**Background**
Small factories and warehouses still push trains of carts between stores and lines by hand. They want a low driverless tow vehicle that steers by laser, couples to the carts itself and goes to its charger unaided. We will sell it from a catalogue, so each buyer's own fitters must be able to service it.

**Goals**
- Tow 2000 kg on level, dry indoor floors (tyre friction 0.6). Such a train needs 600 N to start and 300 N to keep rolling.
- The hitch bears 1000 N straight back. Allow 100 N of resistance in its coupling movement.
- Reach 0.75 m/s, and stop a full train within 2 m on the straight.
- Run 7 hours on 48 V, under way for half that time, and half of that with a full train.
- Turn round alone inside a 2 m circle.
- Detect people to PL d, as ISO 3691-4 asks of driverless trucks.

**Constraints**
- At most 1600 mm long, 600 mm wide and 600 mm high, and 260 kg, the limit of buyers' lifting tables.
- At least 20 mm of ground clearance, also over hollows 5 mm deep.
- The top service cover bears a kneeling fitter, 800 N.
- The carts' drawbar eye has a 45 mm bore, is 70 mm across and up to 30 mm thick, and is carried between 175 and 211 mm above the floor.
- The existing charger presses two brushes on the vehicle's left side, 116 and 158 mm above the floor.
- 200 vehicles a year, each costing at most 12,000 euros to build.
- The maker is a sheet-metal and machine shop. Frames are welded by hand, and there is money only for small, plain moulds.

---

**What the floor has to give**

A pull of 1000 N at a friction of 0.6 needs 1000 / 0.6 = 1670 N on the driven wheels. A vehicle of at most 260 kg weighs 2550 N, so most of its weight must stand on them, whatever the floor does. The eye pulls about 193 mm above the floor. Over 968 mm between castors, 1000 N there takes 1000 × 193 / 968 = 200 N off the nose, so the nose must be heavy and the tail light.

**Two driven wheels in the middle**

One steered drive wheel in the nose with fixed wheels at the tail would need only one traction motor. With the fixed axle 1141 mm behind the nose, though, the front of the bumper swings at 1169 mm, a circle of over 2.3 m. Two driven wheels on one axle, steering by their difference in speed, turn about a point 508 mm behind the nose. The farthest corner, on the hitch, is then 909 mm away. Four swivel castors steady the body.

**Fitting two motors end to end**

The wheels are 160 × 50 mm with a track of 354 mm. That leaves 260 mm between the two drive carriages, or 130 mm a motor. A cased servomotor of this torque with brake and encoder is typically longer than that, and a right-angle gearbox would take battery room. I therefore build each motor from a frameless kit in a turned aluminium housing. With brake, encoder and cover it is 129 mm long over its screw heads.

Each gives 2.4 N m, which a 16:1 hub gearbox at 90% turns into 35 N m, with 96 N m at peak. Starting a train takes 300 N × 0.08 m = 24 N m a wheel, and 1000 N takes 40 N m for a moment. The gearbox is rated 120 N m. At 1600 rpm the wheel turns at 100 rpm, or 0.84 m/s. The 4 N m brake holds 64 N m at the wheel, more than the 510 N × 0.08 m = 41 N m that the tread can grip.

**Keeping the wheels loaded**

A trailing arm is the cheap suspension. With an arm of 150 mm, a tread force of 510 N changes the wheel's load by 510 × 80 / 150 = 272 N, up or down with the direction of drive. I let each drive slide on two upright 20 mm posts instead, so pulling and braking leave its load alone.

Two springs of 11.4 N/mm, pressed 31 mm, give 707 N. The drive's own weight, about 150 N, brings each wheel to 860 N. The springs stand over the middle of the tread, so the wheel's load does not tilt the carriage. The bushes on a post are 91 mm apart; the lower one carries about 520 N at the limit of grip, against 1370 N static. Travel is 15 mm each way, between rubber stops.

Eleven 12 mm steel plates and a matching computer shelf, 44 kg together, weight the nose. The mass limit leaves about 30 kg beyond that.

**A body that is its own frame**

A moulded shell over a welded frame would look smooth, but 200 a year cannot repay a mould over a metre long. The cost aim decides for laser-cut plate: two 3 mm skins, rolled round the corners, are also the frame's side walls. Cross plates of S355, 4 to 12 mm thick, plug together by tabs, so the hand welder needs little fixturing. Bulkheads and front wall reach down to 26 mm. On a flat floor that is below motors and bumper guides, so they meet an obstacle first.

Long plates have their edges broken by hand. Lidar box, hood and isolator cup are bent sheet. Shafts, housings and spring caps are turned; jaw, yoke, bumper guides and charging insulator are milled. Only the motor cover, 400 a year, gets a mould, with draft and a plain two-plate tool.

**A pin that locks without power**

The hitch pin must travel 50 mm. An upright linear actuator of that stroke is typically longer than the 130 mm under the hitch's top plate. A worm gear motor with a 25 mm crank in a slotted yoke fits. It gives 3.5 N m / 0.025 m = 140 N at its weakest point, and half a turn at 10 rpm takes 3 s. At top dead centre the worm and crank hold the pin up.

The 25 mm pin stands in two bushes. With 1000 N acting 19 mm above the upper one, it bends at about 12 MPa. A steel jaw guides the eye over the pin, and its roof keeps the eye from riding off.

**Seeing, touching, stopping**

The navigation lidar stands on three levelling screws inside a separate box, so removing the box leaves its level alone. Two dowels bring deck and lidar back to their place. A PL d scanner under the nose guards the way ahead. On its signal the drives ramp down at 0.25 m/s².

Below it runs a pressure-sensitive edge on a steel hoop with 26 mm of travel. A push at the end of its straight front acts 168 mm off centre, while the guides of each shaft are 112 mm apart. Plain bushes at a friction of 0.25 would take up 2 × 0.25 × 168 / 112 = 0.75 of the push. Ball bushes take up almost none.

**Power and wiring**

The battery is a bought 48 V, 40 Ah pack, 1920 Wh. Towing takes 300 N × 0.84 m/s = 252 W at the treads, or some 340 W from the battery. Over 1.75 h that is 600 Wh. Running light adds under 100 Wh, and controls and brakes at about 100 W add 700 Wh.

Fuses, contactors and converter clip on a rail across the tail. Drive supplies run along the left wall and signals along the right, through trimmed notches in the bulkheads. Motor cables hang in loops to follow the suspension. Servo drives, gearboxes, wheels, castors, sensors and switchgear are bought.

**Building and servicing it**

The frame is welded and coated, then gets its lower ballast, castors and posts. The drives are built on the bench and slid up the posts. The body is let down to load the springs, and two sills close the posts. Hitch and bumper follow, then nose ballast, electronics, battery, control panel, deck and lidar.

A drive comes out downward once both sills are off, since each sill holds one post of either drive. At full droop its springs still press with 2 × 11.4 × (31 − 15) = 365 N, so a jack must hold each drive first and then carry it down until it is clear of its posts. To push a dead vehicle, the fitter takes off each hub cap and draws out the sun shaft with an M6 screw.

**Check against the brief**

- **Towing 2000 kg:** met by calculation with the drawbar in line, missed for a start at more than about 8 degrees. The treads hold 1030 N on a flat floor, and 890 N with both wheels in 5 mm hollows, against 600 N. A start at 30 degrees would ask 600 × (0.43 + 0.5 × 844 / 354) = 970 N of one tread, more than any ballast within 260 kg gives. At 800 kg it would ask 390 N, against 445 N a tread in those hollows. Question to the buyer: may trains that must start in bends weigh only 800 kg?
- **Hitch, 1000 N:** to be tested. The pin has ample strength, 12 MPa against at least 500 MPa of yield in quenched and tempered 42CrMo4, but I expect a single right skin to come near its yield of 235 MPa at a corner of the isolator's opening. A second 3 mm plate, welded inside round the opening, therefore doubles it there, which leaves about 235 / 2 = 120 MPa. How long the plate's welds last under repeated starts has yet to be worked out, and holds up the release.
- **Coupling, 100 N:** to be tested. The crank gives 140 N, but the weight of pin and yoke and the friction in their guides come off that. The weight is about 10 N, which leaves 30 N for friction. At mid-stroke the crank pushes 25 mm off centre and tilts the pin in its bushes; that friction must be worked out before release, and a stronger gear motor chosen if it exceeds 30 N.
- **Speed:** met, 0.84 m/s.
- **Stopping:** 1.4 m plus 0.2 m for reaction, 1.6 m; to be tested.
- **Seven hours:** about 1400 of 1920 Wh; to be tested.
- **Turning circle:** met as drawn, 1.82 m. The edge that the hitch hood still needs may add 90 mm to the radius of 909 mm, no more.
- **Size:** met, 1432 × 520 × 513 mm, and at most 1515 × 560 × 513 mm with that edge.
- **Mass:** budgeted at 200 kg, though the sum of the pieces comes nearer 230 kg. Either passes; to be weighed.
- **Clearance:** met on the flat, 26 mm. With both front castors in a hollow 20.3 mm is left by calculation, a margin so thin that it is to be tested. Weld tolerances and castor wear can take more than 0.3 mm, so the front wall's lower edge must first rise; at 29 mm it still lies below the bumper guides, at 31 mm. The carriages keep 21 mm with their wheels in a hollow, to be worked out with tread wear.
- **Top cover:** to be tested; I reckon with about 170 MPa at its front edge in steel of 235 MPa.
- **PL d:** missed at the tail and flanks. The scanner is rated for it, but the vehicle has none at the tail. It reverses at no more than 0.08 m/s, and that needs assessment, as do its bare flanks, which swing out in turns. A pressure-sensitive edge to PL d must run round the hitch hood, its give to be worked out for backing and turning. Turns must be slowed to suit that give, since on the spot the hood's corner swings at 909 / 177 = 5 times the wheels' speed. This edge and stronger bumper bushes are still missing from the model below, and each holds up its release.
- **Eye and charger:** the charger is met, with the strips' middles at 116 and 158 mm. The eye is met in width, 70 mm in a seat of 73 mm, but not yet shown in height. The jaw's mouth is open from 175 to 211 mm, which leaves an eye at either limit only a 6 mm lead-in. Build tolerances and wear must be set against that, and the lead-in lengthened if they exceed it.
- **Cost:** not costed, so the 12,000 euros are not shown; parts and work must be priced before release. Laser-cut plates, skins that serve as frame and a single small mould serve it.

Some weak spots remain. The hitch lies 844 mm behind the axle, so a slanted drawbar loads one tread far more than the other. A full train starts only within about 8 degrees of straight and tows to about 30. A foot of 800 N on the bumper beside one shaft puts some 1600 N on its front bush, rated 1180 N static. A dented bush could jam the bumper against a leg. Stronger ones for this shaft are longer and leave less span between front and rear, so both must be rated, with margin, for the higher loads at that span. The levelling screws' heads lie sunk in the deck, with no room for an open spanner. Each screw needs a slot in its upper end, so that a fitter can hold it from above; the model doesn't have these slots yet.

design.py (build123d, millimetres) builds the pieces and their assembly, and ends with product, the parts list, where each made piece names the folder of its shop programs. Its other words: bodies: what moves as one, the first standing still; joins: how the copies of a body hold; joints: a tree, each at 0 in the pose drawn; stops: copies that meet at the end of a range; loops: pins that close a linkage; couples: gears, screws, belts and cables; rolls: how it runs on the floor; springs: their two ends; cables: drawn only; order: each copy with the way it comes from, and how far; show: about six seconds of the product at work; along: threaded on before the wire is fixed; yearly: how many are made in a year; spec: the ratings, loads, sizes and flows of such a product; drives: what moves each axis. Part 1 of 5:

FILE: design.py
"""Laser-navigated tugger for 2000 kg: two hub drives on sprung vertical guides, four castors, a lifting hitch pin.

x runs from the nose to the tail, the left side is -y, the floor is z = 0.
"""

import math
from itertools import accumulate

from build123d import *


SIDES = (-1, 1)  # left, right
UP, DOWN, FORE, AFT = (0, 0, 1), (0, 0, -1), (-1, 0, 0), (1, 0, 0)


def facing(origin, z, x=None):
    """A place whose z axis points along z."""
    return Plane(origin=origin, x_dir=x, z_dir=z).location


def circle_of(d, count, start=0):
    return [(d / 2 * math.cos(a), d / 2 * math.sin(a)) for a in (math.radians(start + 360 * k / count) for k in range(count))]


def corners_of(dx, dy, x=0, y=0):
    return [(x + i * dx / 2, y + j * dy / 2) for j in SIDES for i in SIDES]


def level(points, z=0, way=UP):
    """Places at height z that look up or down."""
    return [facing((x, y, z), way, AFT) for x, y in points]


# ---- Standard threads and heads: ISO 261, 273, 4762, 7380, 10642, 4017, 4032
PITCH = {3: 0.5, 4: 0.7, 5: 0.8, 6: 1, 8: 1.25, 10: 1.5, 12: 1.75, 16: 1.5, 22: 1.5}
PASS = {3: 3.4, 4: 4.5, 5: 5.5, 6: 6.6, 8: 9, 10: 11, 12: 13.5}
CAP_HEAD = {3: 5.5, 4: 7, 5: 8.5, 6: 10, 8: 13, 10: 16, 12: 18}
COUNTERBORE = {4: 8, 5: 10, 6: 11, 8: 14, 10: 18}
DOME_HEAD = {3: (5.7, 1.65), 4: (7.6, 2.2), 5: (9.5, 2.75), 6: (10.5, 3.3), 8: (14, 4.4), 10: (17.5, 5.5)}
SUNK_HEAD = {4: 9, 5: 11.2, 8: 18}
HEX_HEAD = {6: (10, 4), 10: (16, 6.4)}
SOCKET = {3: 2.5, 4: 3, 5: 4, 6: 5, 8: 6, 10: 8, 12: 10}
NUT = {3: (5.5, 2.4), 5: (8, 4.7), 6: (10, 5.2), 10: (16, 8.4)}
LEAD_IN = 0.5
EDGE_BREAK = 0.3  # radius, brushed by hand on the open edges of plates that are too long for the tumbler
PRESS = 0.02  # interference of a bearing's outer ring; half of it on inner rings and dowels, twice on bushes

# ---- Body
LENGTH, HALF, DECK_Z, CLEARANCE = 1237, 218, 340, 35
SKIN, NOSE_R, TAIL_R = 3, 60, 27
SLOPE, BREAK_X = 10, 270  # the nose falls forward from here
CHIN_X, CHIN_Z = 72, 142
AXLE_X, ARCH_FOOT, ARCH_TOP, ARCH_Z, ARCH_R = 508, 278, 190, 155, 14
DECK_T, DECK_GAP = 4, 1
PAD_D, PAD_H, PAD_R, PAD_X, PAD_PITCH, PAD_Y = 54, 13, 4, 322, 373, 196
PADS = [(PAD_X + k * PAD_PITCH, s * PAD_Y) for s in SIDES for k in range(3)]
DOWEL, DOWEL_L, DOWEL_FIT, DOWELS_X = 6, 12, 6.1, (PADS[0][0] + 17, PADS[2][0] - 17)  # under two left pads; they put deck and lidar back where they were
NOSE = Location((BREAK_X, 0, DECK_Z), (0, -SLOPE, 0))
NOSE_RUN = 271  # along the slope
SOUND_SLOT, SOUND_PITCH, SOUND_U, SOUND_Y = (46, 4), 9, -21, 165

# ---- Welded frame: tabbed plates between the two skins, which are its side walls; light at the tail
THIN, WALL, STOUT, PLATE, HEAVY = 4, 6, 8, 10, 12
FRAME_Y, RAIL_END = HALF - SKIN, 1205
RAIL_Z = DECK_Z - DECK_T - STOUT
BAY = 288
BULKHEADS = (AXLE_X - BAY / 2 - WALL, AXLE_X + BAY / 2, 1054)  # front faces
TAB, TAB_PLAY, TAB_Y, LEDGE_TAB_Y, RAIL_TAB = 40, 0.25, 100, 50, 14
NOTCH_Y, NOTCH_Z, TRIM_L = 186, 262, 332  # cables cross the bulkheads here
GUARD_Y, WALL_GUARD_Y, GUARD_Z = 128, 80, 26  # bulkheads and front wall reach below motors and bumper guides, and meet what lies on the floor first
ROOF_Z = 232
ROOF_TOP = ROOF_Z + STOUT
PULL_X, PULL_Y, PULL_Z, PULL_WAIST, PULL_TAB_Y = LENGTH - SKIN - HEAVY, 188, 160, (105, 84, 124), 70  # waist: y, lower and upper z
GUSSET, GUSSET_Y = 48, 120
GROMMET, LEAD_GROMMET, SMALL_GROMMET = (40, 34, 46), (16, 10, 19), (20, 14, 24)  # hole, bore, rim
ROOF_WAYS = [(400, s * 52) for s in SIDES]
FRONT_WAY, WALL_WAY_Z = (224, 0), 70
BALLAST, BALLAST_Y = (116, 336), 140
NOSE_BALLAST_X, NOSE_PLATES, BELLY_BALLAST_X, BELLY_PLATES = 146, 8, 297, 3  # on and under the front deck
NOSE_STUDS, BELLY_STUDS = ([(x, s * BALLAST_Y) for s in SIDES] for x in (NOSE_BALLAST_X, BELLY_BALLAST_X))
NOSE_STUD, BELLY_STUD, STUD_DEPTH, STUD_WASHER = 145, 65, 9.5, (10.5, 20, 2)  # the stacks' screws are studs, bonded into the deck; their nuts clamp and lock with every plate 0.5 under or 0.9 over its size

# ---- Castors
CASTOR_D, CASTOR_W, CASTOR_H, CASTOR_TRAIL, CASTOR_Y = 75, 40, 100, 24, 143  # they swivel 8 clear of the skin
CASTOR_X = (173, 1141)
CASTOR_PLATE, CASTOR_HOLES, CASTOR_RACE, CASTOR_AXLE = (106, 84, 4), (88, 64), 58, 10
CASTORS = [(x, s * CASTOR_Y) for x in CASTOR_X for s in SIDES]

# ---- Drive wheel and hub gearbox; z runs outward from the carriage's inner face
WHEEL_D, WHEEL_W, WHEEL_Z, TREAD_R = 160, 50, 22, 4
RING_D, WHEEL_PCD, WHEEL_SINK = 144, 124, 7
HUB_D, HUB_END, HUB_CAP, HUB_PCD, HUB_PLUG, HUB_JACK = 92, 82, 5, 68, (32, -5), 4
DRUM_D, DRUM_FLANGE, DRUM_FLANGE_T = 108, 135, 10
HUB_BEARING = (80, 100, 10)
GEAR_FLANGE, GEAR_FLANGE_T, GEAR_HOLES, PILOT, PILOT_L = 104, 10, 88, 60, 4.5
RATIO, EFFICIENCY = 16, 0.9
CARRIAGE_Y = 130

# ---- Motor
MOTOR_D, MOTOR_L, MOTOR_WALL, MOTOR_PCD, TIE_PCD = 106, 60, 10, 76, 96
STATOR_D, STATOR_BORE, STACK, STACK_Z, WINDING = 85, 63, 23, -17, 5.5
ROTOR_BORE, AIR_GAP = 51, 0.6
MOTOR_NM, MOTOR_PEAK_NM, MOTOR_RPM = 2.4, 6.7, 1600
FRONT_BEARING, REAR_BEARING = (17, 35, 10), (15, 32, 9)  # 6003, 6002
SHIELD_T, SHIELD_LIP, SHIELD_SINK, TIE_THREAD = 10, 3, 4.5, 12
WAVE_WASHER = (27.2, 31.5, 1)  # as fitted
SHAFT_D, SHAFT_END, TAIL_D, TAIL_Z, TAIL_END = 14, 36, 10, -92, -120
TAIL_FLAT, TAIL_FLAT_L = 4, 10  # from the axis; the encoder's hub can't slip on it
KEY, KEYWAY, KEY_L, KEY_SINK, KEYS_Z = 5, 4.98, 16, 3, (22, -79)  # DIN 6885 A, in a P9 keyway
BRAKE_D, BRAKE_L, BRAKE_PCD, BRAKE_HUB = 87, 36.3, 72, (24, 18)
BRAKE_Z = -MOTOR_L - SHIELD_T
CIRCLIP_Z, CIRCLIP_SLOT = BRAKE_Z - BRAKE_HUB[1] - 0.1, 1.1  # DIN 471 14 x 1; it holds the brake's hub against a shoulder
ENCODER_PLATE_T, ENCODER_D, ENCODER_H, ENCODER_PCD = 4, 36, 11, 46
ENCODER_Z = BRAKE_Z - BRAKE_L - ENCODER_PLATE_T
COVER_L, COVER_WALL, COVER_BOSS, COVER_HOLE, COVER_DRAFT = 55, 2.5, 10, 5.4, 0.6
COVER_R, COVER_SEAT = COVER_WALL / 2, 9  # inside corners, with one wall more outside; seats keep the screws' heads off that round
PORT_Z, PORT_FLAT, PORT_FLAT_L = -50, 50, 23  # two sockets open into the room behind the windings
PORT_D, PORT_FLANGE, PORT_SCREWS = 16, (35, 19, 3), [(-14, 0), (14, 0)]
WIRE_SLOT, WIRE_SLOT_R = (15.5, 6), 41.75  # brake and encoder wires cross the end shield here, so the cover comes off bare
MOTOR_SCREWS, TIE_SCREWS = circle_of(MOTOR_PCD, 4), circle_of(TIE_PCD, 4, 45)
COVER_SCREWS, BRAKE_SCREWS = circle_of(TIE_PCD, 3), circle_of(BRAKE_PCD, 3, 30)
ENCODER_SCREWS, GEAR_SCREWS = circle_of(ENCODER_PCD, 2), corners_of(GEAR_HOLES, GEAR_HOLES)
WHEEL_SCREWS, HUB_SCREWS = circle_of(WHEEL_PCD, 6), circle_of(HUB_PCD, 3, 90)

# ---- Suspension: each drive slides on two upright posts, so neither pull nor braking changes its wheel's load
AXLE_Z, TRAVEL = WHEEL_D / 2, 15
POST_D, POST_L, POST_X, POST_THREAD, POST_HOLE = 20, 185, 113, 20, 12  # the wide holes let the posts settle to their carriage before they are tightened
BLOCK, BLOCK_AXIS, BLOCK_WING, BLOCK_BUSH, BLOCK_SCREWS, BLOCK_THREAD = (54, 50, 41), 21, 35, (32, 42), corners_of(40, 40), 12  # housed ball bush 20
BLOCK_SKIM, SKIM_X, EAR = 0.5, 85, (56, 56)  # the blocks' seats are milled in one plane after welding; the plate that lies under each
BLOCK_SEAT = PLATE - BLOCK_SKIM
POST_Y = CARRIAGE_Y + BLOCK_SEAT + BLOCK_AXIS
POSTS = [(AXLE_X + k * POST_X, s * POST_Y) for s in SIDES for k in SIDES]
SILL_TOP = ROOF_Z - POST_L
SILL, LEDGE, LEDGE_SCREW_Y = (48, 364), (48, 240), 95
DROOP_RING, BUFFER = (20.5, 38, 6), 30
# Two bushes on each post take the wheel's torque as a couple: 520 N on the lower one at the tread's grip, of 1370 N static
BLOCK_Z, BLOCK_SPAN = SILL_TOP + DROOP_RING[2] + TRAVEL + BLOCK[1] / 2, 91
SPRING_X, SPRING_Y = 60, CARRIAGE_Y + WHEEL_Z + WHEEL_W / 2  # over the middle of the tread, so that the wheel's load doesn't tilt the carriage
SPRINGS = [(AXLE_X + k * SPRING_X, s * SPRING_Y) for s in SIDES for k in SIDES]
SEAT_W, SEAT_Z = 40, 155
SPRING_CAP, SPRING_CAP_T, SPRING_CAP_SPIGOT, SPRING_PEG, SPRING_PEG_HOLE = 38, 3, 5, 12, 12.5
SPRING_Z, SPRING_TOP = SEAT_Z + WALL + SPRING_CAP_T, ROOF_Z - SPRING_CAP_T
SPRING_D, SPRING_WIRE, SPRING_COILS, SPRING_FREE = 36, 4, 7, 96
# Springs and the drives' own weight put 860 N on each wheel. The front castors keep 200 N, and stay down up to 1000 N at the hitch.
# At a friction of 0.6 each tread holds 510 N. A drawbar force P at an angle a asks P (cos a / 2 + 2.38 sin a) of one of them, so on its level floor
# the full train starts in line (600 N to 8 degrees), tows to 30 degrees (300 N; bends of 5 m), and is slowed at 0.25 m/s2 (206 N, at any angle).

# ---- Bumper: a steel hoop in a pressure-sensitive rubber edge, which trips from the front and the sides
BUMPER_D, BUMPER_R, BUMPER_X, BUMPER_Y, BUMPER_Z, BUMPER_END = 30, 75, -13, 243, 48, 157
BUMPER_TUBE, BUMPER_WALL, EDGE_LIP = 20, 2.5, 5
END_CAP = (34, 24, 3)
PLUNGER_Y, PLUNGER_D, PLUNGER_SEAT = 60, 26, 20
PLUNGER_STOP_D, PLUNGER_SPIGOT, SPIGOT_L, PLUNGER_SOCKET = 21, 10, 5, 10.2
BUMPER_TRAVEL = 26  # with 60 ms to react, the full train stops in 11 to 18 from 0.08 m/s, the limit that the speed monitor holds while the scanner's field is muted
# Two hardened shafts, each in two ball bushes, carry the hoop: a corner pushes it in as lightly as its middle
STEM_D, STEM_X, STEM_PILOT, STEM_PASS, STEM_FLATS = 16, 22, 16.02, 18, (14, 48, 56)  # flats: across, from x, to x
STEM_STUD, STEM_THREAD_L, STEM_THREAD = 14, 16.5, 13  # the stud, its thread in the rod, and the thread in the far end
STEM_BUSH, STEM_BUSH_SEAT = (28, 37), 28.03  # LM16
GUIDE_D, GUIDE_L, GUIDE_NECK, GUIDE_R, GUIDE_FOOT, GUIDES_X = 34, 40, 18, 9, (66, 8), (84, 196)
GUIDE_SCREW_Y, GUIDE_HOLE = 24, 7  # the wide holes let the guides settle to the shafts before they are tightened
GUIDE_END = GUIDES_X[1] + GUIDE_L
GUIDE_SCREWS = [(x + GUIDE_L / 2, s * PLUNGER_Y + k * GUIDE_SCREW_Y) for x in GUIDES_X for s in SIDES for k in SIDES]
# A shoulder screw in each arm runs clear in a slot of the skin, and rests there when the arm is trodden on
REST_X, REST_BOSS, REST_PIN, REST_SLOT = 104, (16, 12), (8, 10), 11
BUMPER_WIRE, BUMPER_COILS, BUMPER_FREE = 2, 6, 70
ROD_WASHER = (6.6, 22, 2)

# ---- Nose panel
PANEL_SIZE, PANEL_U, PANEL_T, GASKET_T, PANEL_RIM = (170, 380), -127, 3, 2, 18
GASKET_FREE, GASKET_INSET, SPACER = 3, 1, (4.3, 7)  # spacers stop the squeeze at a third
PANEL_R, OPENING_R = 8, 6
PANEL = NOSE * Pos(PANEL_U, 0, GASKET_T + PANEL_T)
PANEL_SCREWS = [(u, s * (PANEL_SIZE[1] - PANEL_RIM) / 2) for s in SIDES for u in (-66, 0, 66)]
SCREEN, BEZEL, SCREEN_BODY = (88, 154), (122, 186, 3), (98, 162, 30)
SCREEN_STUDS = corners_of(112, 176)
STOP_AT, STOP_D, STOP_H, STOP_TRAVEL = (-12, 126), 36, 28, 4
BUTTONS, BUTTON_HOLE = {name: (42 * k, -128) for k, name in enumerate(("start", "reset", "release"), -1)}, 22.3  # IEC 60947-5-1
CAMERA, CAMERA_U, CAMERA_SCREWS, CAMERA_SINK = (36, 46, 24), -240, [(0, -15), (0, 15)], 8
SCANNER_X, SCANNER, SCANNER_OFFSET, SCANNER_HEAD, SCANNER_SCREWS = 42, (80, 80, 57), 3, (56, 38), corners_of(36, 70)  # only its head stands out under the chin

# ---- Lamps and reflectors
LENS_T, LENS_H, LENS_DROP, LENS_RUN, LENS_WALL, LENS_SCREW = 8, 34, 45, 26, 2.5, 17
LED_Z, LED_H, LED_T, LED_LEAD = 252, 10, 2.5, 6
TAIL_LAMP, TAIL_LAMP_Y, TAIL_LAMP_Z, TAIL_LAMP_SCREWS = (76, 36, 10), 122, 258, [(-30, 0), (30, 0)]
REFLECTOR, REFLECTOR_SCREWS = (120, 34, 6), [(-50, 0), (50, 0)]
MARKER, MARKER_Z, MARKER_ANGLE, MARKER_SCREWS = (22, 88, 6), 198, 30, [(0, -32), (0, 32)]
LEAD_HOLE, LEAD_PLUG = 11, 22  # lamps and sensors have an M8 socket in the back, whose plug passes the hole

# ---- Charging plate and docking sensor
CHARGER_X, CHARGER_Z = 951, 137
CHARGER = facing((CHARGER_X, -HALF, CHARGER_Z), (0, -1, 0), AFT)
INSULATOR, INSULATOR_TOP, INSULATOR_RIM, CREEP_GROOVE = (230, 95, 20), (136, 65), 5, 10
STRIP, STRIP_Y, STRIP_SCREW_X, STRIP_BEVEL = (134, 20, 4), 21, 50, (10, 3)
CHARGER_SINK, CHARGER_SINK_D, CHARGER_WASHER = 13, 13, (6.4, 12, 1.6)
TAIL_W, TAIL_DEPTH, TAIL_HOLE_Z, TAIL_SLOT, TAIL_WINDOW = 13, 40, -31, (9, 19), (20, 26)
GROOVES, TAIL_SLOT_R = [(-STRIP_Y, STRIP[1] + 0.4), (0, CREEP_GROOVE), (STRIP_Y, STRIP[1] + 0.4)], 3.2
STRIPS = [Rot(0, 0, a) * Pos(0, STRIP_Y, 0) for a in (0, 180)]
CHARGER_SCREWS = [(s * STRIP_SCREW_X, 0) for s in SIDES]
TAILS = [(s * (STRIP[0] / 2 - STRIP[2]), s * STRIP_Y) for s in SIDES]
DOCK_SENSOR, DOCK_X, DOCK_SCREWS = (62, 40, 10), 1110, [(-25, 13), (25, -13)]
DOCK = CHARGER * Pos(DOCK_X - CHARGER_X, 0, 0)
DOCK_LEAD = -DOCK_SENSOR[0] / 2 - 5

# ---- Battery isolator and the socket for a hand charger, in the right side behind the battery
CUP, CUP_LAP, CUP_X, CUP_Z, CUP_PITCH = (110, 190, 21, 4), 5, 985, 177, 80  # length, height, depth, sheet; it sinks knob and cap under the skin
DOUBLER = (126, 250, 3)  # length, height, sheet; between skin and cup, since a single skin would come near yield at the opening's corners
DOUBLER_AT = facing((CUP_X, HALF - SKIN, CUP_Z), (0, -1, 0), AFT)
CUP_AT = DOUBLER_AT * Pos(0, 0, DOUBLER[2])
ISOLATOR, INLET = (facing((CUP_X, HALF - SKIN - DOUBLER[2] - CUP[2] + CUP[3], CUP_Z + k * CUP_PITCH / 2), (0, 1, 0), AFT) for k in SIDES)
INLET_FACE, INLET_BODY, INLET_SCREWS = (56, 4), (36, 30), corners_of(44, 44)
ISOLATOR_FACE, ISOLATOR_BODY, ISOLATOR_KNOB, ISOLATOR_SCREWS, ISOLATOR_STUD_X = (68, 6), (52, 44), 44, corners_of(52, 52), 14

# ---- Lidar box
MAST, MAST_X, MAST_T = (220, 150, 132), 416, 2
MAST_SCREW_X, MAST_SCREW_Z = 86, 11
LIDAR_X, LIDAR_D, LIDAR_WINDOW, LIDAR_CAP, LIDAR_OPENING = 388, 76, 26, 15, (104, 96)
LIDAR_BODY, LIDAR_SCREWS, LIDAR_PLUG = (86, 90, 62), corners_of(64, 64), (16, 6, 18)  # plug: length, y, z
BASE_T, BASE_LIP, BASE_Y, BASE_SCREWS = 4, 24, MAST[1] / 2 - MAST_T - 0.3, corners_of(190, 104)
LEVEL_T, LEVEL_RODS, LEVEL_ROD = 6, [(-56, 0), (56, -45), (56, 45)], 80
LEVEL_Z = DECK_Z + MAST[2] - LIDAR_BODY[2] - LEVEL_T
MAST_WAY = (344, -34)  # one Ethernet lead feeds the box, by a socket in the deck
ANTENNA, ANTENNA_Z, ANTENNA_X, ANTENNA_Y = (46, 14), 425, 480, 30  # on the right side and the front
RADIO, RADIO_AT, RADIO_SCREWS = (36, 50, 40), (LIDAR_X, 0), [(0, -30), (0, 30)]
SOCKETS_Z = (430, 382)

# ---- Hitch
HITCH_END, HITCH_Y, HITCH_TOP, HITCH_BOTTOM, HOOD_T = 1397, 190, 175, 32, 3
HOOD_X, HOOD_STEP_Z, HOOD_FOOT_X = 1250, 110, 1240
HOOD_SCREWS = corners_of(92, 330, 1315) + [(1278, s * 35) for s in SIDES]
PIN_X, PIN_D, PIN_L, PIN_THREAD, PIN_TOP, CRANK_R = 1352, 25, 100, 19, 222, 25
JAW_FRONT, JAW_REAR, JAW_W, JAW_CHEEK_W, JAW_MOUTH_W, JAW_GAP, JAW_H, JAW_R, JAW_EDGE, JAW_LEAD = -70, 52, 72, 128, 88, 36, 48, 18, 4, 6
JAW_SEAT, JAW_FLARE = 36.5, 40  # the V gathers an eye of 70 from 30 to either side, and lets its drawbar swing 60 degrees
JAW_SCREWS, JAW_SINK, JAW_BORE = [(-52, s * 18) for s in SIDES], 11, 26
EYE_SENSOR_L, EYE_SENSOR_SINK = 45, 2
ELBOW_Y, ELBOW_Z, ELBOW_OUT = 90, 222, 22
HITCH_PLATE_Y, HITCH_PLATE_END = HITCH_Y - 7, HITCH_END - 7
HITCH_DECK = HITCH_TOP - HOOD_T
HITCH_UNDER = HITCH_DECK - PLATE
HITCH_BOLTS = corners_of(300, 75, 0, 97)  # y, z
HITCH_GUSSET_Y, HOOD_NOTCH, HOOD_GAP, KEY_HOLE = 105, 28, 0.5, 16
TOP_WINDOWS, BACK_WINDOW = [(96, 34, 1318, 135), (84, 42, 1332, 76)], (180, 76)  # length, width, x, y
SLEEVE_D, SLEEVE_L, SLEEVE_FLANGE, SLEEVE_FLANGE_T, PIN_BUSH = 42, 46, 68, 5, (28, 20)  # the sleeve ends clear of the yoke at top dead centre
SLEEVE_SCREWS, SLEEVE_RECESS, SLEEVE_SINK = circle_of(54, 4, 45), SLEEVE_FLANGE + 0.5, SLEEVE_FLANGE_T - HOOD_T  # the flange lies flush with the hood
LIFT_X, LIFT_PLATE_T, CRANK_Z, CRANK_W, CRANK_T, CRANK_BORE, CRANK_PIN = 1316, WALL, 78, 20, 10, 8.03, 8
LIFT = facing((LIFT_X, 0, CRANK_Z), AFT, (0, -1, 0))
LIFT_SCREWS, LIFT_WAY, LIFT_NM, LIFT_RPM = corners_of(48, 30, -11), (82, -5), 3.5, 10
YOKE_X, YOKE_Y, YOKE_H, YOKE_SLOT, YOKE_SLOT_W, YOKE_SINK = (-18, 14), (-56, 36), 28, 9, CRANK_PIN + 0.1, 9
STEADY_Y, STEADY_D, STEADY_BORE, STEADY_L = -42, 10, 10.2, 130
YOKE_TOP = PIN_TOP - PIN_L
SWITCH, SWITCH_HOLES, SWITCH_SINK = (26, 10, 10), [(-9, 0), (9, 0)], 2  # it senses on its top
PIN_SWITCHES_Z = [YOKE_TOP - 2, YOKE_TOP - YOKE_H - 2 * CRANK_R + 2]  # the yoke's edge trips each 2 mm before the stroke ends

# ---- Electrics
BATTERY, BATTERY_X, BATTERY_STOP, BATTERY_HANDLE = (260, 280, 215), 790, (160, 20), (110, 14, 34)  # it lies between a bulkhead and the stop
STOP_X = BATTERY_X + BATTERY[0] / 2 + 2
STRAP, STRAP_FOOT, STRAPS_X = (40, 4), 32, (BATTERY_X - 55, BATTERY_X + 55)
STRAP_PAD, STRAP_GAP = (30, 200, 6), 4
STRAP_SCREW_Y = BATTERY[1] / 2 + 26
POWER_PLATE, POWER_X = (114, 348, 4), 485
POWER_POSTS = [(POWER_X + dx, s * y) for dx, y in ((-48, 159), (48, 100)) for s in SIDES]
SERVO, SERVO_AT, SERVO_SCREWS = (86, 116, 34), [(482, s * 84) for s in SIDES], corners_of(50, 128)
SERVO_PLUGS, SERVO_BLOCK = [s * y for s in SIDES for y in (23, 35, 47)], (-37, -22)
# Switchgear stands on two rails: across the rear deck, and along the front deck. Each device: width, length, height, columns of terminals
DIN_AT, DIN_L, DIN_SCREWS = (1120, 0), 350, [(0, -120), (0, 120)]
POWER_DEVICES = {"Charge contactor": (45, 85, 101, 2), "Charge fuse": (17.5, 81, 64, 2), "Drive fuse": (35, 81, 64, 2), "Main contactor": (55, 122, 120, 2),
                 "Precharge relay": (17.5, 90, 65, 2), "Converter": (40, 125, 114, 2), "Control fuse": (17.5, 81, 64, 2), "Inlet fuse": (17.5, 81, 64, 2),
                 "Terminal block": (54, 77, 47, 4), "Main fuse": (27, 107, 76, 2)}
SAFETY_AT, SAFETY_L, SAFETY_SCREWS = (312, -124), 76, [(0, -25), (0, 25)]
SAFETY_DEVICES = {"Safety controller": (45, 101, 120, 4), "Speed monitor": (22.5, 101, 111, 2)}
DEVICES = POWER_DEVICES | SAFETY_DEVICES
DEVICE_FOOT, DEVICE_NOSE, DEVICE_ROWS, DEVICE_GAP, CONVERTER_AIR = 4, (45, 14), (10, 22), 0.5, 5  # rows: under the shoulder
IMU, IMU_X, IMU_SCREWS = (24, 16, 14), AXLE_X, [(-16, 0), (16, 0)]
COMPUTER, COMPUTER_X, COMPUTER_SCREWS = (120, 190, 52), 141, corners_of(80, 206)
PORTS = {"touch panel": -78, "mast": -56, "scanner": 50, "board": 80}
RESISTOR, RESISTOR_AT, RESISTOR_SCREWS = (36, 100, 20), (590, 0), [(0, -57), (0, 57)]  # the bay's roof takes its heat
SOUNDER_D, SOUNDER_AT, SOUNDER_SCREWS = 60, (316, 132), [(0, -37), (0, 37)]
BOARD, BOARD_AT, BOARD_SCREWS = (80, 150, 1.6), (312, 8), corners_of(70, 140) + [(0, -22), (0, 22)]
REAR_PLUGS = ("charge coil", "docking", "left tail lamp", "hitch supply", "hitch motor", "pin up", "pin down", "battery", "safety", "drives", "supply")
FRONT_PLUGS = ("sounder", "left corner lamp", "start", "right tail lamp", "drawbar", "front sensor", "right corner lamp", "computer")
BOARD_PLUGS = {name: (x, (k - (len(names) - 1) / 2) * pitch) for names, x, pitch in ((REAR_PLUGS, 32, 11.5), (FRONT_PLUGS, -32, 16)) for k, name in enumerate(names)}
PLUG_H = 8
FRONT_FLOOR, REAR_FLOOR = CASTOR_H + PLATE, CASTOR_H + STOUT
SHELF_Z = FRONT_FLOOR + NOSE_PLATES * HEAVY


# ---------------------------------------------------------------- features

def block(x, y, z, mode=Mode.ADD):
    """A box between pairs of bounds."""
    with Locations(tuple(sum(v) / 2 for v in (x, y, z))):
        Box(*(abs(v[1] - v[0]) for v in (x, y, z)), mode=mode)


def about(size):
    return -size / 2, size / 2


def boss(d, z0, z1, points=((0, 0),), mode=Mode.ADD):
    with Locations(*[(x, y, (z0 + z1) / 2) for x, y in points]):
        Cylinder(d / 2, abs(z1 - z0), mode=mode)


def holes(d, depth, places, above=0):
    """Holes that go down from places."""
    with Locations(*[p * Pos(0, 0, (above - depth) / 2) for p in places]):
        Cylinder(d / 2, depth + above, mode=Mode.SUBTRACT)


def blind_threads(m, depth, places):
    holes(m, depth, places)
    holes(m - PITCH[m], depth + 3 * PITCH[m], places)


def countersinks(m, places):
    deep = (SUNK_HEAD[m] - PASS[m]) / 2
    with Locations(*[p * Pos(0, 0, -deep / 2) for p in places]):
        Cone(PASS[m] / 2, SUNK_HEAD[m] / 2, deep, mode=Mode.SUBTRACT)


def outline(*corners, plane=Plane.XY):
    """A sketch through corners (u, v), each rounded if a radius follows."""
    with BuildSketch() as shape:
        with BuildLine():
            Polyline(*[c[:2] for c in corners], close=True)
        make_face()
        for u, v, r in (c for c in corners if len(c) > 2):
            fillet(shape.vertices().sort_by_distance((u, v, 0))[0], r)
    return plane * shape.sketch


def rounded(w, h, r, x=0, y=0, plane=Plane.XY):
    with BuildSketch() as shape:
        with Locations((x, y)):
            RectangleRounded(w, h, r)
    return plane * shape.sketch


def slab(sketch, z0, z1, mode=Mode.ADD, way=UP):
    """The sketch, drawn out from z0 to z1 along way."""
    extrude(Pos(Vector(way) * z0) * sketch, amount=z1 - z0, dir=way, mode=mode)


def turned(*steps, mode=Mode.ADD):
    """Revolves a half section about z. A step is (diameter, z), with a chamfer's size after it if that corner is broken."""
    points = [Vector(s[0] / 2, s[1]) for s in steps]
    section = []
    for k, (p, s) in enumerate(zip(points, steps)):
        section += [p + (q - p).normalized() * s[2] for q in (points[k - 1], points[(k + 1) % len(points)])] if len(s) > 2 else [p]
    revolve(outline(*[(p.X, p.Y) for p in section], plane=Plane.XZ), Axis.Z, mode=mode)


def folded(path, t, plane):
    """The section of a sheet, t thick, whose middle follows path; each bend is square, with an inside radius of t."""
    points = [Vector(p) for p in path]
    normals = [Vector(UP).cross((b - a).normalized()) for a, b in zip(points, points[1:])]

    def face(side):
        ends = [p + n * (side * t / 2) for p, n in ((points[0], normals[0]), (points[-1], normals[-1]))]
        bends = [(p + (a + b) * (side * t / 2), t if a.cross(b).Z * side > 0 else 2 * t) for p, a, b in zip(points[1:], normals, normals[1:])]
        return [(ends[0].X, ends[0].Y), *((p.X, p.Y, r) for p, r in bends), (ends[1].X, ends[1].Y)]

    return outline(*face(1), *face(-1)[::-1], plane=plane)


def break_edges(sheet, t, bare=lambda e: True):
    """Breaks both rims of a sheet's outline and openings, where they lie bare; screws cover the rims of their holes."""
    cuts = [f for f in sheet.faces() if 2 * f.area / f.outer_wire().length < 1.2 * t]
    rims = {e for f in cuts for e in f.edges()}
    wires = [w for f in sheet.faces() if f not in cuts for w in f.wires() if w == f.outer_wire() or w.length > math.pi * PASS[12] + 1]
    fillet([e for w in wires for e in w.edges() if e in rims and bare(e)], EDGE_BREAK)


def plan(inset):
    """The body seen from above, inset from the skin's outside."""
    y, front, rear = HALF - inset, NOSE_R - inset, TAIL_R - inset
    return outline((inset, -y, front), (LENGTH - inset, -y, rear), (LENGTH - inset, y, rear), (inset, y, front))


def nose_z(x):
    return DECK_Z - (BREAK_X - x) * math.tan(math.radians(SLOPE))


def arch():
    foot, top = ARCH_FOOT / 2, ARCH_TOP / 2
    return [(AXLE_X - foot, CLEARANCE), (AXLE_X - top, ARCH_Z, ARCH_R), (AXLE_X + top, ARCH_Z, ARCH_R), (AXLE_X + foot, CLEARANCE)]


def tabs(x, t, y=TAB_Y):
    """Two tabs on the edge of a level plate, t thick, between the bounds x."""
    for s in SIDES:
        block(x, (s * (y - TAB / 2), s * (y + TAB / 2)), (0, t))


def slots(t, z, high, y=TAB_Y):
    """Where the tabs of a plate that lies at z enter a wall, t thick."""
    more = TAB_PLAY / 2
    for s in SIDES:
        block((0, t), (s * (y - TAB / 2 - more), s * (y + TAB / 2 + more)), (z - more, z + high + more), Mode.SUBTRACT)


def on_tail(y, z):
    return facing((LENGTH, y, z), AFT, (0, 1, 0))


def on(place, points, z=0, way=UP):
    return [place * p for p in level(points, z, way)]


def lens_screws(side):
    drop = LENS_DROP / math.cos(math.radians(SLOPE))
    x, y = NOSE_R + LENS_SCREW, HALF - NOSE_R - LENS_SCREW
    return [facing((x, side * HALF, nose_z(x) - drop), (0, side, 0)), facing((0, side * y, nose_z(0) - drop), FORE)]


def marker_place(side):
    a = math.radians(MARKER_ANGLE)
    way = Vector(math.sin(a), side * math.cos(a), 0)
    return facing(Vector(LENGTH - TAIL_R, side * (HALF - TAIL_R), MARKER_Z) + way * TAIL_R, way, Vector(UP).cross(way))


def castor_screws(x):
    return [p for s in SIDES for p in corners_of(*CASTOR_HOLES, x, s * CASTOR_Y)]


def shifted(points, x, y=0):
    return [(x + u, y + v) for u, v in points]


# ---------------------------------------------------------------- skin and covers

def skin_screws(side):
    lamps = lens_screws(side) + on(on_tail(side * TAIL_LAMP_Y, TAIL_LAMP_Z), TAIL_LAMP_SCREWS)
    reflectors = on(on_tail(0, TAIL_LAMP_Z), [REFLECTOR_SCREWS[side > 0]]) + on(marker_place(side), MARKER_SCREWS)
    return lamps + reflectors + on(DOCK, DOCK_SCREWS) * (side < 0)


def make_skin(side):
    """Half of the skin, rolled round both corners; the halves meet at the middle of nose and tail."""
    with BuildPart() as skin:
        slab(plan(0), CLEARANCE, DECK_Z)
        slab(plan(SKIN), CLEARANCE, DECK_Z, Mode.SUBTRACT)
        profile = outline((CHIN_X, CLEARANCE), *arch(), (LENGTH + 1, CLEARANCE), (LENGTH + 1, DECK_Z), (BREAK_X, DECK_Z), (-1, nose_z(-1)),
                          (-1, CHIN_Z), (CHIN_X, CHIN_Z), plane=Plane.XZ)
        slab(profile, 0, HALF + 1, Mode.INTERSECT, (0, side, 0))
        holes(3, SKIN + 1, skin_screws(side), above=1)
        holes(LEAD_HOLE, SKIN + 1, [on_tail(side * TAIL_LAMP_Y, TAIL_LAMP_Z), facing((NOSE_R + LED_LEAD, side * HALF, LED_Z), (0, side, 0))])
        holes(PASS[12], SKIN, [on_tail(y, z) for y, z in HITCH_BOLTS if y * side > 0])
        with BuildSketch(Plane.XZ):
            with Locations((REST_X + BUMPER_TRAVEL / 2, BUMPER_Z)):
                SlotOverall(BUMPER_TRAVEL + REST_SLOT + 2, REST_SLOT)  # behind the bumper's arm
        extrude(amount=-side * HALF, mode=Mode.SUBTRACT)
        if side < 0:
            holes(8.7, SKIN, on(CHARGER, CHARGER_SCREWS))  # for M6 clinch nuts
            for x, y in TAILS:
                slab(rounded(*TAIL_WINDOW, 4, x, y, Plane(CHARGER)), 0, SKIN, Mode.SUBTRACT, (0, 1, 0))
            holes(LEAD_HOLE, SKIN, on(DOCK, [(DOCK_LEAD, 0)]))
        else:
            holes(16.3, SKIN, [on_tail(ELBOW_Y, ELBOW_Z)])  # M16 socket
            slab(rounded(CUP[0] - 2 * CUP_LAP, CUP[1] - 2 * CUP_LAP, 6, plane=Plane(DOUBLER_AT)), 0, SKIN, Mode.SUBTRACT, (0, 1, 0))
        break_edges(skin, SKIN)
    return skin.part


def make_left_skin():
    return make_skin(-1)


def make_right_skin():
    return make_skin(1)


def panel_opening(x=0):
    return rounded(PANEL_SIZE[0] - 2 * PANEL_RIM, PANEL_SIZE[1] - 2 * PANEL_RIM, OPENING_R, x)


def make_nose_top(brushed=True):
    y, r = HALF - SKIN, NOSE_R - SKIN + 1
    with BuildPart() as top:
        slab(outline((-NOSE_RUN, -y, r), (0, -y), (0, y), (-NOSE_RUN, y, r)), -DECK_T, 0)
        slab(panel_opening(PANEL_U), -DECK_T, 0, Mode.SUBTRACT)
        with BuildSketch():
            with Locations(*[(SOUND_U + k * SOUND_PITCH, s * SOUND_Y) for s in SIDES for k in (-1, 0, 1)]):
                SlotOverall(*SOUND_SLOT, rotation=90)
        extrude(amount=-DECK_T, mode=Mode.SUBTRACT)
        holes(4, DECK_T, level(shifted(PANEL_SCREWS, PANEL_U)))
        holes(4, DECK_T, level(shifted(CAMERA_SCREWS, CAMERA_U)))
        holes(LEAD_HOLE, DECK_T, level([(CAMERA_U, 0)]))
        if brushed:
            break_edges(top, DECK_T)
    return top.part


def make_chin():
    y, r = HALF - SKIN, NOSE_R - SKIN
    with BuildPart() as chin:
        slab(outline((SKIN, -y, r), (CHIN_X, -y), (CHIN_X, y), (SKIN, y, r)), 0, SKIN)
        holes(PASS[4], SKIN, level(shifted(SCANNER_SCREWS, SCANNER_X), SKIN))
        holes(SCANNER_HEAD[0] + 1, SKIN, level([(SCANNER_X, 0)], SKIN))
        block((SCANNER_X, CHIN_X), about(SCANNER_HEAD[0] + 1), (0, SKIN), Mode.SUBTRACT)
    return chin.part


def make_deck(brushed=True):
    with BuildPart() as deck:
        slab(plan(SKIN + DECK_GAP), 0, DECK_T)
        block((0, BREAK_X + 2 * DECK_GAP), about(2 * HALF), (0, DECK_T), Mode.SUBTRACT)
        holes(PASS[8], DECK_T, level(PADS, DECK_T))
        holes(4, DECK_T, level(shifted(BASE_SCREWS, MAST_X), DECK_T))
        holes(20, DECK_T, level(shifted(LEVEL_RODS, LIDAR_X), DECK_T))  # for the levelling screws' heads
        holes(BUTTON_HOLE, DECK_T, level([MAST_WAY], DECK_T))
        holes(DOWEL_FIT, DECK_T, level([(DOWELS_X[0], -PAD_Y)], DECK_T))
        with BuildSketch():
            with Locations((DOWELS_X[1], -PAD_Y)):
                SlotOverall(DOWEL + 3, DOWEL + 0.25)
        extrude(amount=DECK_T, mode=Mode.SUBTRACT)
        if brushed:
            break_edges(deck, DECK_T)
    return deck.part


def make_deck_pad():
    with BuildPart() as pad:
        boss(PAD_D, 0, PAD_H)
        fillet(pad.edges().sort_by(Axis.Z)[-1], PAD_R)
        holes(PASS[8], PAD_H, level([(0, 0)], PAD_H))
        countersinks(8, level([(0, 0)], PAD_H))
    return pad.part


def make_control_panel(brushed=True):
    with BuildPart() as panel:
        slab(rounded(*PANEL_SIZE, PANEL_R), -PANEL_T, 0)
        slab(rounded(SCREEN_BODY[0] + 1, SCREEN_BODY[1] + 1, 2), -PANEL_T, 0, Mode.SUBTRACT)
        holes(PASS[3], PANEL_T, level(SCREEN_STUDS))
        holes(PASS[4], PANEL_T, level(PANEL_SCREWS))
        holes(BUTTON_HOLE, PANEL_T, level([STOP_AT, *BUTTONS.values()]))
        if brushed:
            break_edges(panel, PANEL_T)
    return panel.part


def make_panel_gasket():
    """Closed-cell foam, drawn at its free thickness."""
    with BuildPart() as gasket:
        slab(rounded(*(v - 2 * GASKET_INSET for v in PANEL_SIZE), PANEL_R), 0, GASKET_FREE)
        slab(panel_opening(), 0, GASKET_FREE, Mode.SUBTRACT)
        holes(SPACER[1] + 0.5, GASKET_FREE, level(PANEL_SCREWS, GASKET_FREE))
    return gasket.part


def make_left_lens():
    """Wraps the nose's corner and falls with its slope."""
    def band(out, run, high):
        with BuildPart() as part:
            slab(plan(-out), CHIN_Z, DECK_Z)
            block((-out, NOSE_R + run), (-HALF - out, NOSE_R + run - HALF), (CHIN_Z, DECK_Z), Mode.INTERSECT)
            with Locations(NOSE * Pos(0, 0, -LENS_DROP)):
                Box(LENGTH, LENGTH, high, mode=Mode.INTERSECT)
        return part.part

    body, room = band(LENS_T, LENS_RUN, LENS_H), band(LENS_T - LENS_WALL, LENS_SCREW - 7, LENS_H - 2 * LENS_WALL)
    with BuildPart() as lens:
        add(body)
        rims = [e for f in lens.faces() if f.normal_at().dot(Vector(-1, -1, 0)) > 0.9 for e in f.edges()]
        fillet([e for e in rims if rims.count(e) == 1], LENS_T / 2)
        add(room, mode=Mode.SUBTRACT)
        slab(plan(0), CHIN_Z, DECK_Z, Mode.SUBTRACT)
        holes(PASS[3], 1, lens_screws(-1), above=LENS_T)
        holes(6.5, -LENS_T + 2, lens_screws(-1), above=LENS_T)
    return lens.part


def make_right_lens():
    left = make_left_lens()
    with BuildPart() as lens:
        add(mirror(left, Plane.XZ, mode=Mode.PRIVATE))
    return lens.part


# ---------------------------------------------------------------- frame

def under_skirt(edge):
    return edge.center().Z < CLEARANCE + 1


def bay_wall():
    """A bulkhead of the drive bay, with slots for roof and ledge and two tabs for the deck rails."""
    half = [(GUARD_Y, GUARD_Z), (GUARD_Y + CLEARANCE - GUARD_Z, CLEARANCE), (FRAME_Y, CLEARANCE), (FRAME_Y, RAIL_Z), (NOTCH_Y, RAIL_Z), (NOTCH_Y, NOTCH_Z, 15)]
    slab(outline(*half, *[(-y, *rest) for y, *rest in half[::-1]], plane=Plane.YZ), 0, WALL, way=AFT)
    for s in SIDES:
        block((0, WALL), tuple(s * PAD_Y + v for v in about(RAIL_TAB)), (RAIL_Z, RAIL_Z + STOUT - 2))
    slots(WALL, ROOF_Z, STOUT)
    slots(WALL, SILL_TOP, PLATE, LEDGE_TAB_Y)


def make_front_bulkhead(brushed=True):
    with BuildPart() as bulkhead:
        bay_wall()
        slots(WALL, CASTOR_H, PLATE)
        if brushed:
            break_edges(bulkhead, WALL, under_skirt)
    return bulkhead.part


def make_bulkhead(brushed=True):
    with BuildPart() as bulkhead:
        bay_wall()
        slots(WALL, CLEARANCE, THIN)
        if brushed:
            break_edges(bulkhead, WALL, lambda e: e.center().Z < GUARD_Z + 1 or under_skirt(e) and abs(e.center().Y) > GUARD_Y)
    return bulkhead.part


def make_riser(brushed=True):
    """Closes the step from the battery floor to the rear deck."""
    with BuildPart() as riser:
        block((0, THIN), about(2 * FRAME_Y), (CLEARANCE, REAR_FLOOR))
        slots(THIN, CLEARANCE, THIN)
        slots(THIN, CASTOR_H, STOUT)
        if brushed:
            break_edges(riser, THIN, under_skirt)
    return riser.part


def make_front_wall(brushed=True):
    half = [(WALL_GUARD_Y, GUARD_Z), (WALL_GUARD_Y + CLEARANCE - GUARD_Z, CLEARANCE), (FRAME_Y, CLEARANCE), (FRAME_Y, CHIN_Z + SKIN)]
    with BuildPart() as wall:
        slab(outline(*half, *[(-y, z) for y, z in half[::-1]], plane=Plane.YZ), 0, WALL, way=AFT)
        holes(STEM_PASS, WALL, [facing((0, s * PLUNGER_Y, BUMPER_Z), FORE) for s in SIDES])
        holes(LEAD_GROMMET[0], WALL, [facing((0, 0, WALL_WAY_Z), FORE)])
        slots(WALL, CASTOR_H, PLATE)
        if brushed:
            break_edges(wall, WALL, under_skirt)
    return wall.part


FRONT_DECK_SCREWS, RESISTOR_FEET = shifted(SOUNDER_SCREWS, *SOUNDER_AT), shifted(RESISTOR_SCREWS, *RESISTOR_AT)
POWER_RAIL_SCREWS, SAFETY_RAIL_SCREWS = shifted(DIN_SCREWS, *DIN_AT), shifted([(v, u) for u, v in SAFETY_SCREWS], *SAFETY_AT)


def make_front_deck():
    with BuildPart() as deck:
        block((CHIN_X + WALL, BULKHEADS[0]), about(2 * FRAME_Y), (0, PLATE))
        tabs((CHIN_X, BULKHEADS[0] + WALL), PLATE)
        holes(8, PLATE, level(castor_screws(CASTOR_X[0]), PLATE))
        holes(6, PLATE, level(GUIDE_SCREWS, PLATE))
        holes(4, PLATE, level(FRONT_DECK_SCREWS + SAFETY_RAIL_SCREWS, PLATE))
        holes(3, PLATE, level(shifted(BOARD_SCREWS, *BOARD_AT), PLATE))
        holes(10, PLATE, level(NOSE_STUDS + BELLY_STUDS, PLATE))
        holes(SMALL_GROMMET[0], PLATE, level([FRONT_WAY], PLATE))
    return deck.part


def make_ballast_plate():
    with BuildPart() as plate:
        slab(rounded(*BALLAST, 8), 0, HEAVY)
        holes(HEAVY, HEAVY, level([(0, s * BALLAST_Y) for s in SIDES], HEAVY))
    return plate.part


def make_computer_shelf():
    """Tops the nose's ballast."""
    with BuildPart() as shelf:
        slab(rounded(*BALLAST, 8, NOSE_BALLAST_X), 0, HEAVY)
        holes(HEAVY, HEAVY, level(NOSE_STUDS, HEAVY))
        holes(4, HEAVY, level(shifted(COMPUTER_SCREWS, COMPUTER_X), HEAVY))
    return shelf.part


def make_rear_deck():
    front, end = BULKHEADS[2] + THIN, LENGTH - TAIL_R
    with BuildPart() as deck:
        slab(outline((front, -FRAME_Y), (end, -FRAME_Y), (PULL_X, -PULL_Y), (PULL_X, PULL_Y), (end, FRAME_Y), (front, FRAME_Y)), 0, STOUT)
        tabs((BULKHEADS[2], front), STOUT)
        tabs((PULL_X, PULL_X + STOUT), STOUT, PULL_TAB_Y)
        holes(8, STOUT, level(castor_screws(CASTOR_X[1]), STOUT))
        holes(4, STOUT, level(POWER_RAIL_SCREWS, STOUT))
    return deck.part


BUFFERS = [(AXLE_X, s * (CARRIAGE_Y + PLATE / 2)) for s in SIDES]


def make_bay_roof():
    with BuildPart() as roof:
        block((BULKHEADS[0] + WALL, BULKHEADS[1]), about(2 * FRAME_Y), (0, STOUT))
        tabs((BULKHEADS[0], BULKHEADS[1] + WALL), STOUT)
        holes(POST_HOLE, STOUT, level(POSTS, STOUT))
        holes(SPRING_PEG_HOLE, STOUT, level(SPRINGS, STOUT))
        holes(8, STOUT, level(BUFFERS, STOUT))
        holes(4, STOUT, level(RESISTOR_FEET, STOUT))
        holes(5, STOUT, level(POWER_POSTS, STOUT))
        holes(GROMMET[0], STOUT, level(ROOF_WAYS, STOUT))
    return roof.part


def make_battery_floor():
    with BuildPart() as floor:
        block((BULKHEADS[1] + WALL, BULKHEADS[2]), about(2 * FRAME_Y), (0, THIN))
        tabs((BULKHEADS[1], BULKHEADS[2] + THIN), THIN)
        holes(6, THIN, level([(x, s * STRAP_SCREW_Y) for x in STRAPS_X for s in SIDES], THIN))
        block(tuple(STOP_X + WALL / 2 + v for v in about(WALL + TAB_PLAY)), about(TAB + TAB_PLAY), (0, THIN), Mode.SUBTRACT)
    return floor.part


def make_battery_stop():
    with BuildPart() as stop:
        block((0, WALL), about(BATTERY_STOP[0]), (0, BATTERY_STOP[1]))
        block((0, WALL), about(TAB), (-THIN, 0))
    return stop.part

def make_pull_plate(brushed=True):
    y, low, high = PULL_WAIST
    half = [(y, low, 10), (y, CLEARANCE), (PULL_Y, CLEARANCE), (PULL_Y, PULL_Z), (y, PULL_Z), (y, high, 10)]
    with BuildPart() as plate:
        slab(outline(*half, *[(-u, *rest) for u, *rest in half[::-1]], plane=Plane.YZ), 0, HEAVY, way=AFT)
        holes(12, HEAVY, [facing((0, *at), FORE) for at in HITCH_BOLTS])
        slots(HEAVY, CASTOR_H, STOUT + 1, PULL_TAB_Y)  # the least that the laser cuts in this plate; the deck lies on their floor
        if brushed:
            break_edges(plate, HEAVY, lambda e: e.center().Z < CASTOR_H - 1)
    return plate.part


def make_pull_gusset():
    with BuildPart() as gusset:
        slab(outline((0, 0), (0, GUSSET), (-WALL, GUSSET), (-GUSSET, WALL), (-GUSSET, 0), plane=Plane.XZ), *about(WALL), way=(0, 1, 0))
    return gusset.part


def make_deck_rail():
    with BuildPart() as rail:
        block((BREAK_X + 2 * DECK_GAP, RAIL_END), about(2 * (FRAME_Y - PAD_Y)), (0, STOUT))
        holes(8, STOUT, level([(x, 0) for x, y in PADS if y > 0], STOUT))
        holes(DOWEL, STOUT, level([(x, 0) for x in DOWELS_X], STOUT))
        for x in BULKHEADS[:2]:
            block(tuple(x + WALL / 2 + v for v in about(WALL + TAB_PLAY)), about(RAIL_TAB + TAB_PLAY), (0, STOUT), Mode.SUBTRACT)
    return rail.part


SILL_SCREWS = [(0, s * LEDGE_SCREW_Y) for s in SIDES]


def make_ledge():
    """x = 0 is the line of the posts; the bulkhead stands toward -x."""
    root = POST_X - BAY / 2
    with BuildPart() as ledge:
        block((root, root + LEDGE[0]), about(LEDGE[1]), (0, PLATE))
        tabs((root - WALL, root), PLATE, LEDGE_TAB_Y)
        holes(10, PLATE, level(SILL_SCREWS, PLATE))
    return ledge.part


# ---------------------------------------------------------------- suspension

def make_sill(brushed=True):
    """Screwed under a ledge, it holds the feet of two posts and ends the downward travel."""
    with BuildPart() as sill:
        slab(rounded(*SILL, 8), -PLATE, 0)
        holes(POST_HOLE, PLATE, level(SILL_SCREWS + [(0, s * POST_Y) for s in SIDES]))
        if brushed:
            break_edges(sill, PLATE)
    return sill.part


BLOCKS = [(k * POST_X, BLOCK_Z + n * BLOCK_SPAN - AXLE_Z) for n in (0, 1) for k in SIDES]
CARRIAGE_SCREWS = [p for at in BLOCKS for p in shifted(BLOCK_SCREWS, *at)]
EAR_ENDS = BLOCKS[0][1] - EAR[1] / 2, BLOCKS[-1][1] + EAR[1] / 2


def make_carriage():
    """Carries motor and gearbox between four ball bushes; two notches take the spring seats, and its horn meets the buffer."""
    h, inner, outer = GEAR_FLANGE / 2 + 2, POST_X - EAR[0] / 2, POST_X + EAR[0] / 2
    low, high = EAR_ENDS
    near, far = (SPRING_X + v for v in about(SEAT_W + TAB_PLAY))
    seat, horn = SEAT_Z - AXLE_Z, ROOF_Z - BUFFER - TRAVEL - AXLE_Z
    half = [(h, -h, 8), (inner, low, 8), (outer, low, 4), (outer, high, 4), (far, high, 4), (far, seat), (near, seat), (near, seat + 2 * WALL), (BUFFER / 2 + 4, horn, 4)]
    with BuildPart() as carriage:
        slab(outline(*half, *[(-x, *rest) for x, *rest in half[::-1]]), 0, PLATE)
        for k in SIDES:
            block((k * SKIM_X, k * outer), (-h, high), (BLOCK_SEAT, PLATE), Mode.SUBTRACT)
        holes(PILOT, PLATE, level([(0, 0)], PLATE))
        holes(PASS[8], PLATE, level(GEAR_SCREWS, PLATE))
        holes(PASS[6], PLATE, level(CARRIAGE_SCREWS, PLATE))
        holes(PASS[5], PLATE, level(MOTOR_SCREWS, PLATE))
        countersinks(5, level(MOTOR_SCREWS, PLATE))
    return carriage.part


def make_spring_seat():
    """Reaches from the carriage out over the tread; the spring stands on the origin."""
    root, half = CARRIAGE_Y - SPRING_Y, SEAT_W / 2
    with BuildPart() as seat:
        slab(outline((root, -half), (half, -half, 12), (half, half, 12), (root, half)), 0, WALL)
        holes(SPRING_PEG_HOLE, WALL, level([(0, 0)], WALL))
    return seat.part


def make_spring_cap():
    """Its spigot centres the spring, and its peg stands in seat or roof."""
    spigot, tip, top = SPRING_D - 2 * SPRING_WIRE - 1, -SPRING_CAP_SPIGOT, SPRING_CAP_T + SPRING_CAP_SPIGOT
    with BuildPart() as cap:
        turned((0, tip), (spigot, tip, 1), (spigot, 0), (SPRING_CAP, 0), (SPRING_CAP, SPRING_CAP_T, LEAD_IN), (SPRING_PEG, SPRING_CAP_T), (SPRING_PEG, top, 1), (0, top))
    return cap.part


def make_coil(outer, wire, fitted):
    with BuildPart() as coil:
        boss(outer, 0, fitted)
        boss(outer - 2 * wire, 0, fitted, mode=Mode.SUBTRACT)
    return coil.part


def make_wheel_spring():
    return make_coil(SPRING_D, SPRING_WIRE, SPRING_TOP - SPRING_Z)


# ---------------------------------------------------------------- drive

MOTOR_PORTS = [facing((0, s * PORT_FLAT, PORT_Z), (0, s, 0), AFT) for s in (1, -1)]  # power forward, signals aft


def make_motor_housing():
    pilot, seat, bond = PILOT - 0.04, FRONT_BEARING[1] - PRESS, STATOR_D + 0.05
    with BuildPart() as housing:
        turned((seat - 5, PILOT_L), (pilot, PILOT_L, LEAD_IN), (pilot, 0), (MOTOR_D, 0, 1), (MOTOR_D, -MOTOR_L), (bond, -MOTOR_L, LEAD_IN), (bond, STACK_Z),
               (STATOR_D - 2.5, STACK_Z), (STATOR_D - 2.5, -MOTOR_WALL), (seat, -MOTOR_WALL, LEAD_IN), (seat, 0), (seat - 5, 0))
        holes(5, MOTOR_WALL, level(MOTOR_SCREWS))
        blind_threads(4, TIE_THREAD, level(TIE_SCREWS, -MOTOR_L, DOWN))
        for s in SIDES:
            block(about(MOTOR_D), (s * PORT_FLAT, s * MOTOR_D), (-MOTOR_L, PORT_FLAT_L - MOTOR_L), Mode.SUBTRACT)
        holes(PORT_D, 14, MOTOR_PORTS)
        holes(3, 14, [p for port in MOTOR_PORTS for p in on(port, PORT_SCREWS)])
    return housing.part


def make_end_shield():
    """Steel, since the brake disc rubs on its back. A wave washer preloads the bearing, which is then bonded in its seat."""
    lip, seat = STATOR_D, REAR_BEARING[1] + 0.02
    top = SHIELD_LIP - MOTOR_L
    floor = top - REAR_BEARING[2] - WAVE_WASHER[2]
    with BuildPart() as shield:
        turned((seat - 5, BRAKE_Z), (MOTOR_D, BRAKE_Z), (MOTOR_D, -MOTOR_L), (lip, -MOTOR_L), (lip, top, LEAD_IN), (seat, top, LEAD_IN), (seat, floor), (seat - 5, floor))
        holes(PASS[4], SHIELD_T, level(TIE_SCREWS, BRAKE_Z, DOWN))
        holes(COUNTERBORE[4], SHIELD_SINK, level(TIE_SCREWS, BRAKE_Z, DOWN))
        holes(4, SHIELD_T, level(COVER_SCREWS, BRAKE_Z, DOWN))
        holes(4, SHIELD_T + SHIELD_LIP, level(BRAKE_SCREWS, BRAKE_Z, DOWN))
        with BuildSketch(Plane.XY.offset(BRAKE_Z)):
            with Locations((-WIRE_SLOT_R, 0)):
                SlotOverall(*WIRE_SLOT)
        extrude(amount=SHIELD_T + SHIELD_LIP, mode=Mode.SUBTRACT)
    return shield.part


def key_outline(z):
    with BuildSketch(Plane.XZ) as shape:
        with Locations((0, z)):
            SlotOverall(KEY_L, KEYWAY, rotation=90)
    return shape.sketch


def make_rotor_shaft():
    front, rear, hub, d = FRONT_BEARING[0] + PRESS / 2, REAR_BEARING[0] + PRESS / 2, ROTOR_BORE - 0.04, SHAFT_D - 0.02
    magnets, rear_z = STACK_Z + 2, SHIELD_LIP - MOTOR_L
    with BuildPart() as shaft:
        turned((0, SHAFT_END), (d, SHAFT_END, LEAD_IN), (d, 1), (front, 1, LEAD_IN), (front, -MOTOR_WALL), (front + 5, -MOTOR_WALL), (front + 5, magnets + 2.5),
               (ROTOR_BORE + 3, magnets + 2.5), (ROTOR_BORE + 3, magnets), (hub, magnets), (hub, magnets - STACK - 4, LEAD_IN), (rear + 5, magnets - STACK - 4),
               (rear + 5, rear_z), (rear, rear_z), (rear, rear_z - 9.5), (rear - 0.1, rear_z - 10), (rear - 0.1, BRAKE_Z), (d, BRAKE_Z),
               (d, CIRCLIP_Z), (CIRCLIP_GROOVE, CIRCLIP_Z), (CIRCLIP_GROOVE, CIRCLIP_Z - CIRCLIP_SLOT), (d, CIRCLIP_Z - CIRCLIP_SLOT),
               (d, TAIL_Z, LEAD_IN), (TAIL_D, TAIL_Z), (TAIL_D, TAIL_END, LEAD_IN), (0, TAIL_END))
        for z in KEYS_Z:
            slab(key_outline(z), SHAFT_D / 2 - KEY_SINK, SHAFT_D, Mode.SUBTRACT, (0, 1, 0))
        block(about(TAIL_D), (TAIL_FLAT, TAIL_D), (TAIL_END, TAIL_END + TAIL_FLAT_L), Mode.SUBTRACT)
    return shaft.part


def make_encoder_plate():
    with BuildPart() as plate:
        boss(BRAKE_D - 1, 0, ENCODER_PLATE_T)
        holes(TAIL_D + 4, ENCODER_PLATE_T, level([(0, 0)], ENCODER_PLATE_T))
        holes(PASS[4], ENCODER_PLATE_T, level(BRAKE_SCREWS, ENCODER_PLATE_T))
        holes(3, ENCODER_PLATE_T, level(ENCODER_SCREWS, ENCODER_PLATE_T))
    return plate.part


def drafted(d, deep, points=((0, 0),), mode=Mode.ADD, grows=-1):
    """Stands on the end shield, d across, and narrows or grows away from it."""
    with Locations(*[(x, y, BRAKE_Z - deep / 2) for x, y in points]):
        Cone(d / 2 + grows * deep * math.tan(math.radians(COVER_DRAFT)), d / 2, deep, mode=mode)


def cover_outside():
    with BuildPart() as outside:
        drafted(MOTOR_D, COVER_L)
        fillet(outside.edges().sort_by(Axis.Z)[0], COVER_R + COVER_WALL)
        drafted(COVER_SEAT, COVER_L, COVER_SCREWS)
    return outside.part


def cover_room():
    with BuildPart() as room:
        drafted(MOTOR_D - 2 * COVER_WALL, COVER_L - COVER_WALL)
        drafted(COVER_BOSS, COVER_L - COVER_WALL, circle_of(BRAKE_D + COVER_BOSS + 1.4, 3), Mode.SUBTRACT, grows=1)
        fillet(room.edges().filter_by(lambda e: e.center().Z < BRAKE_Z - 1), COVER_R)
    return room.part
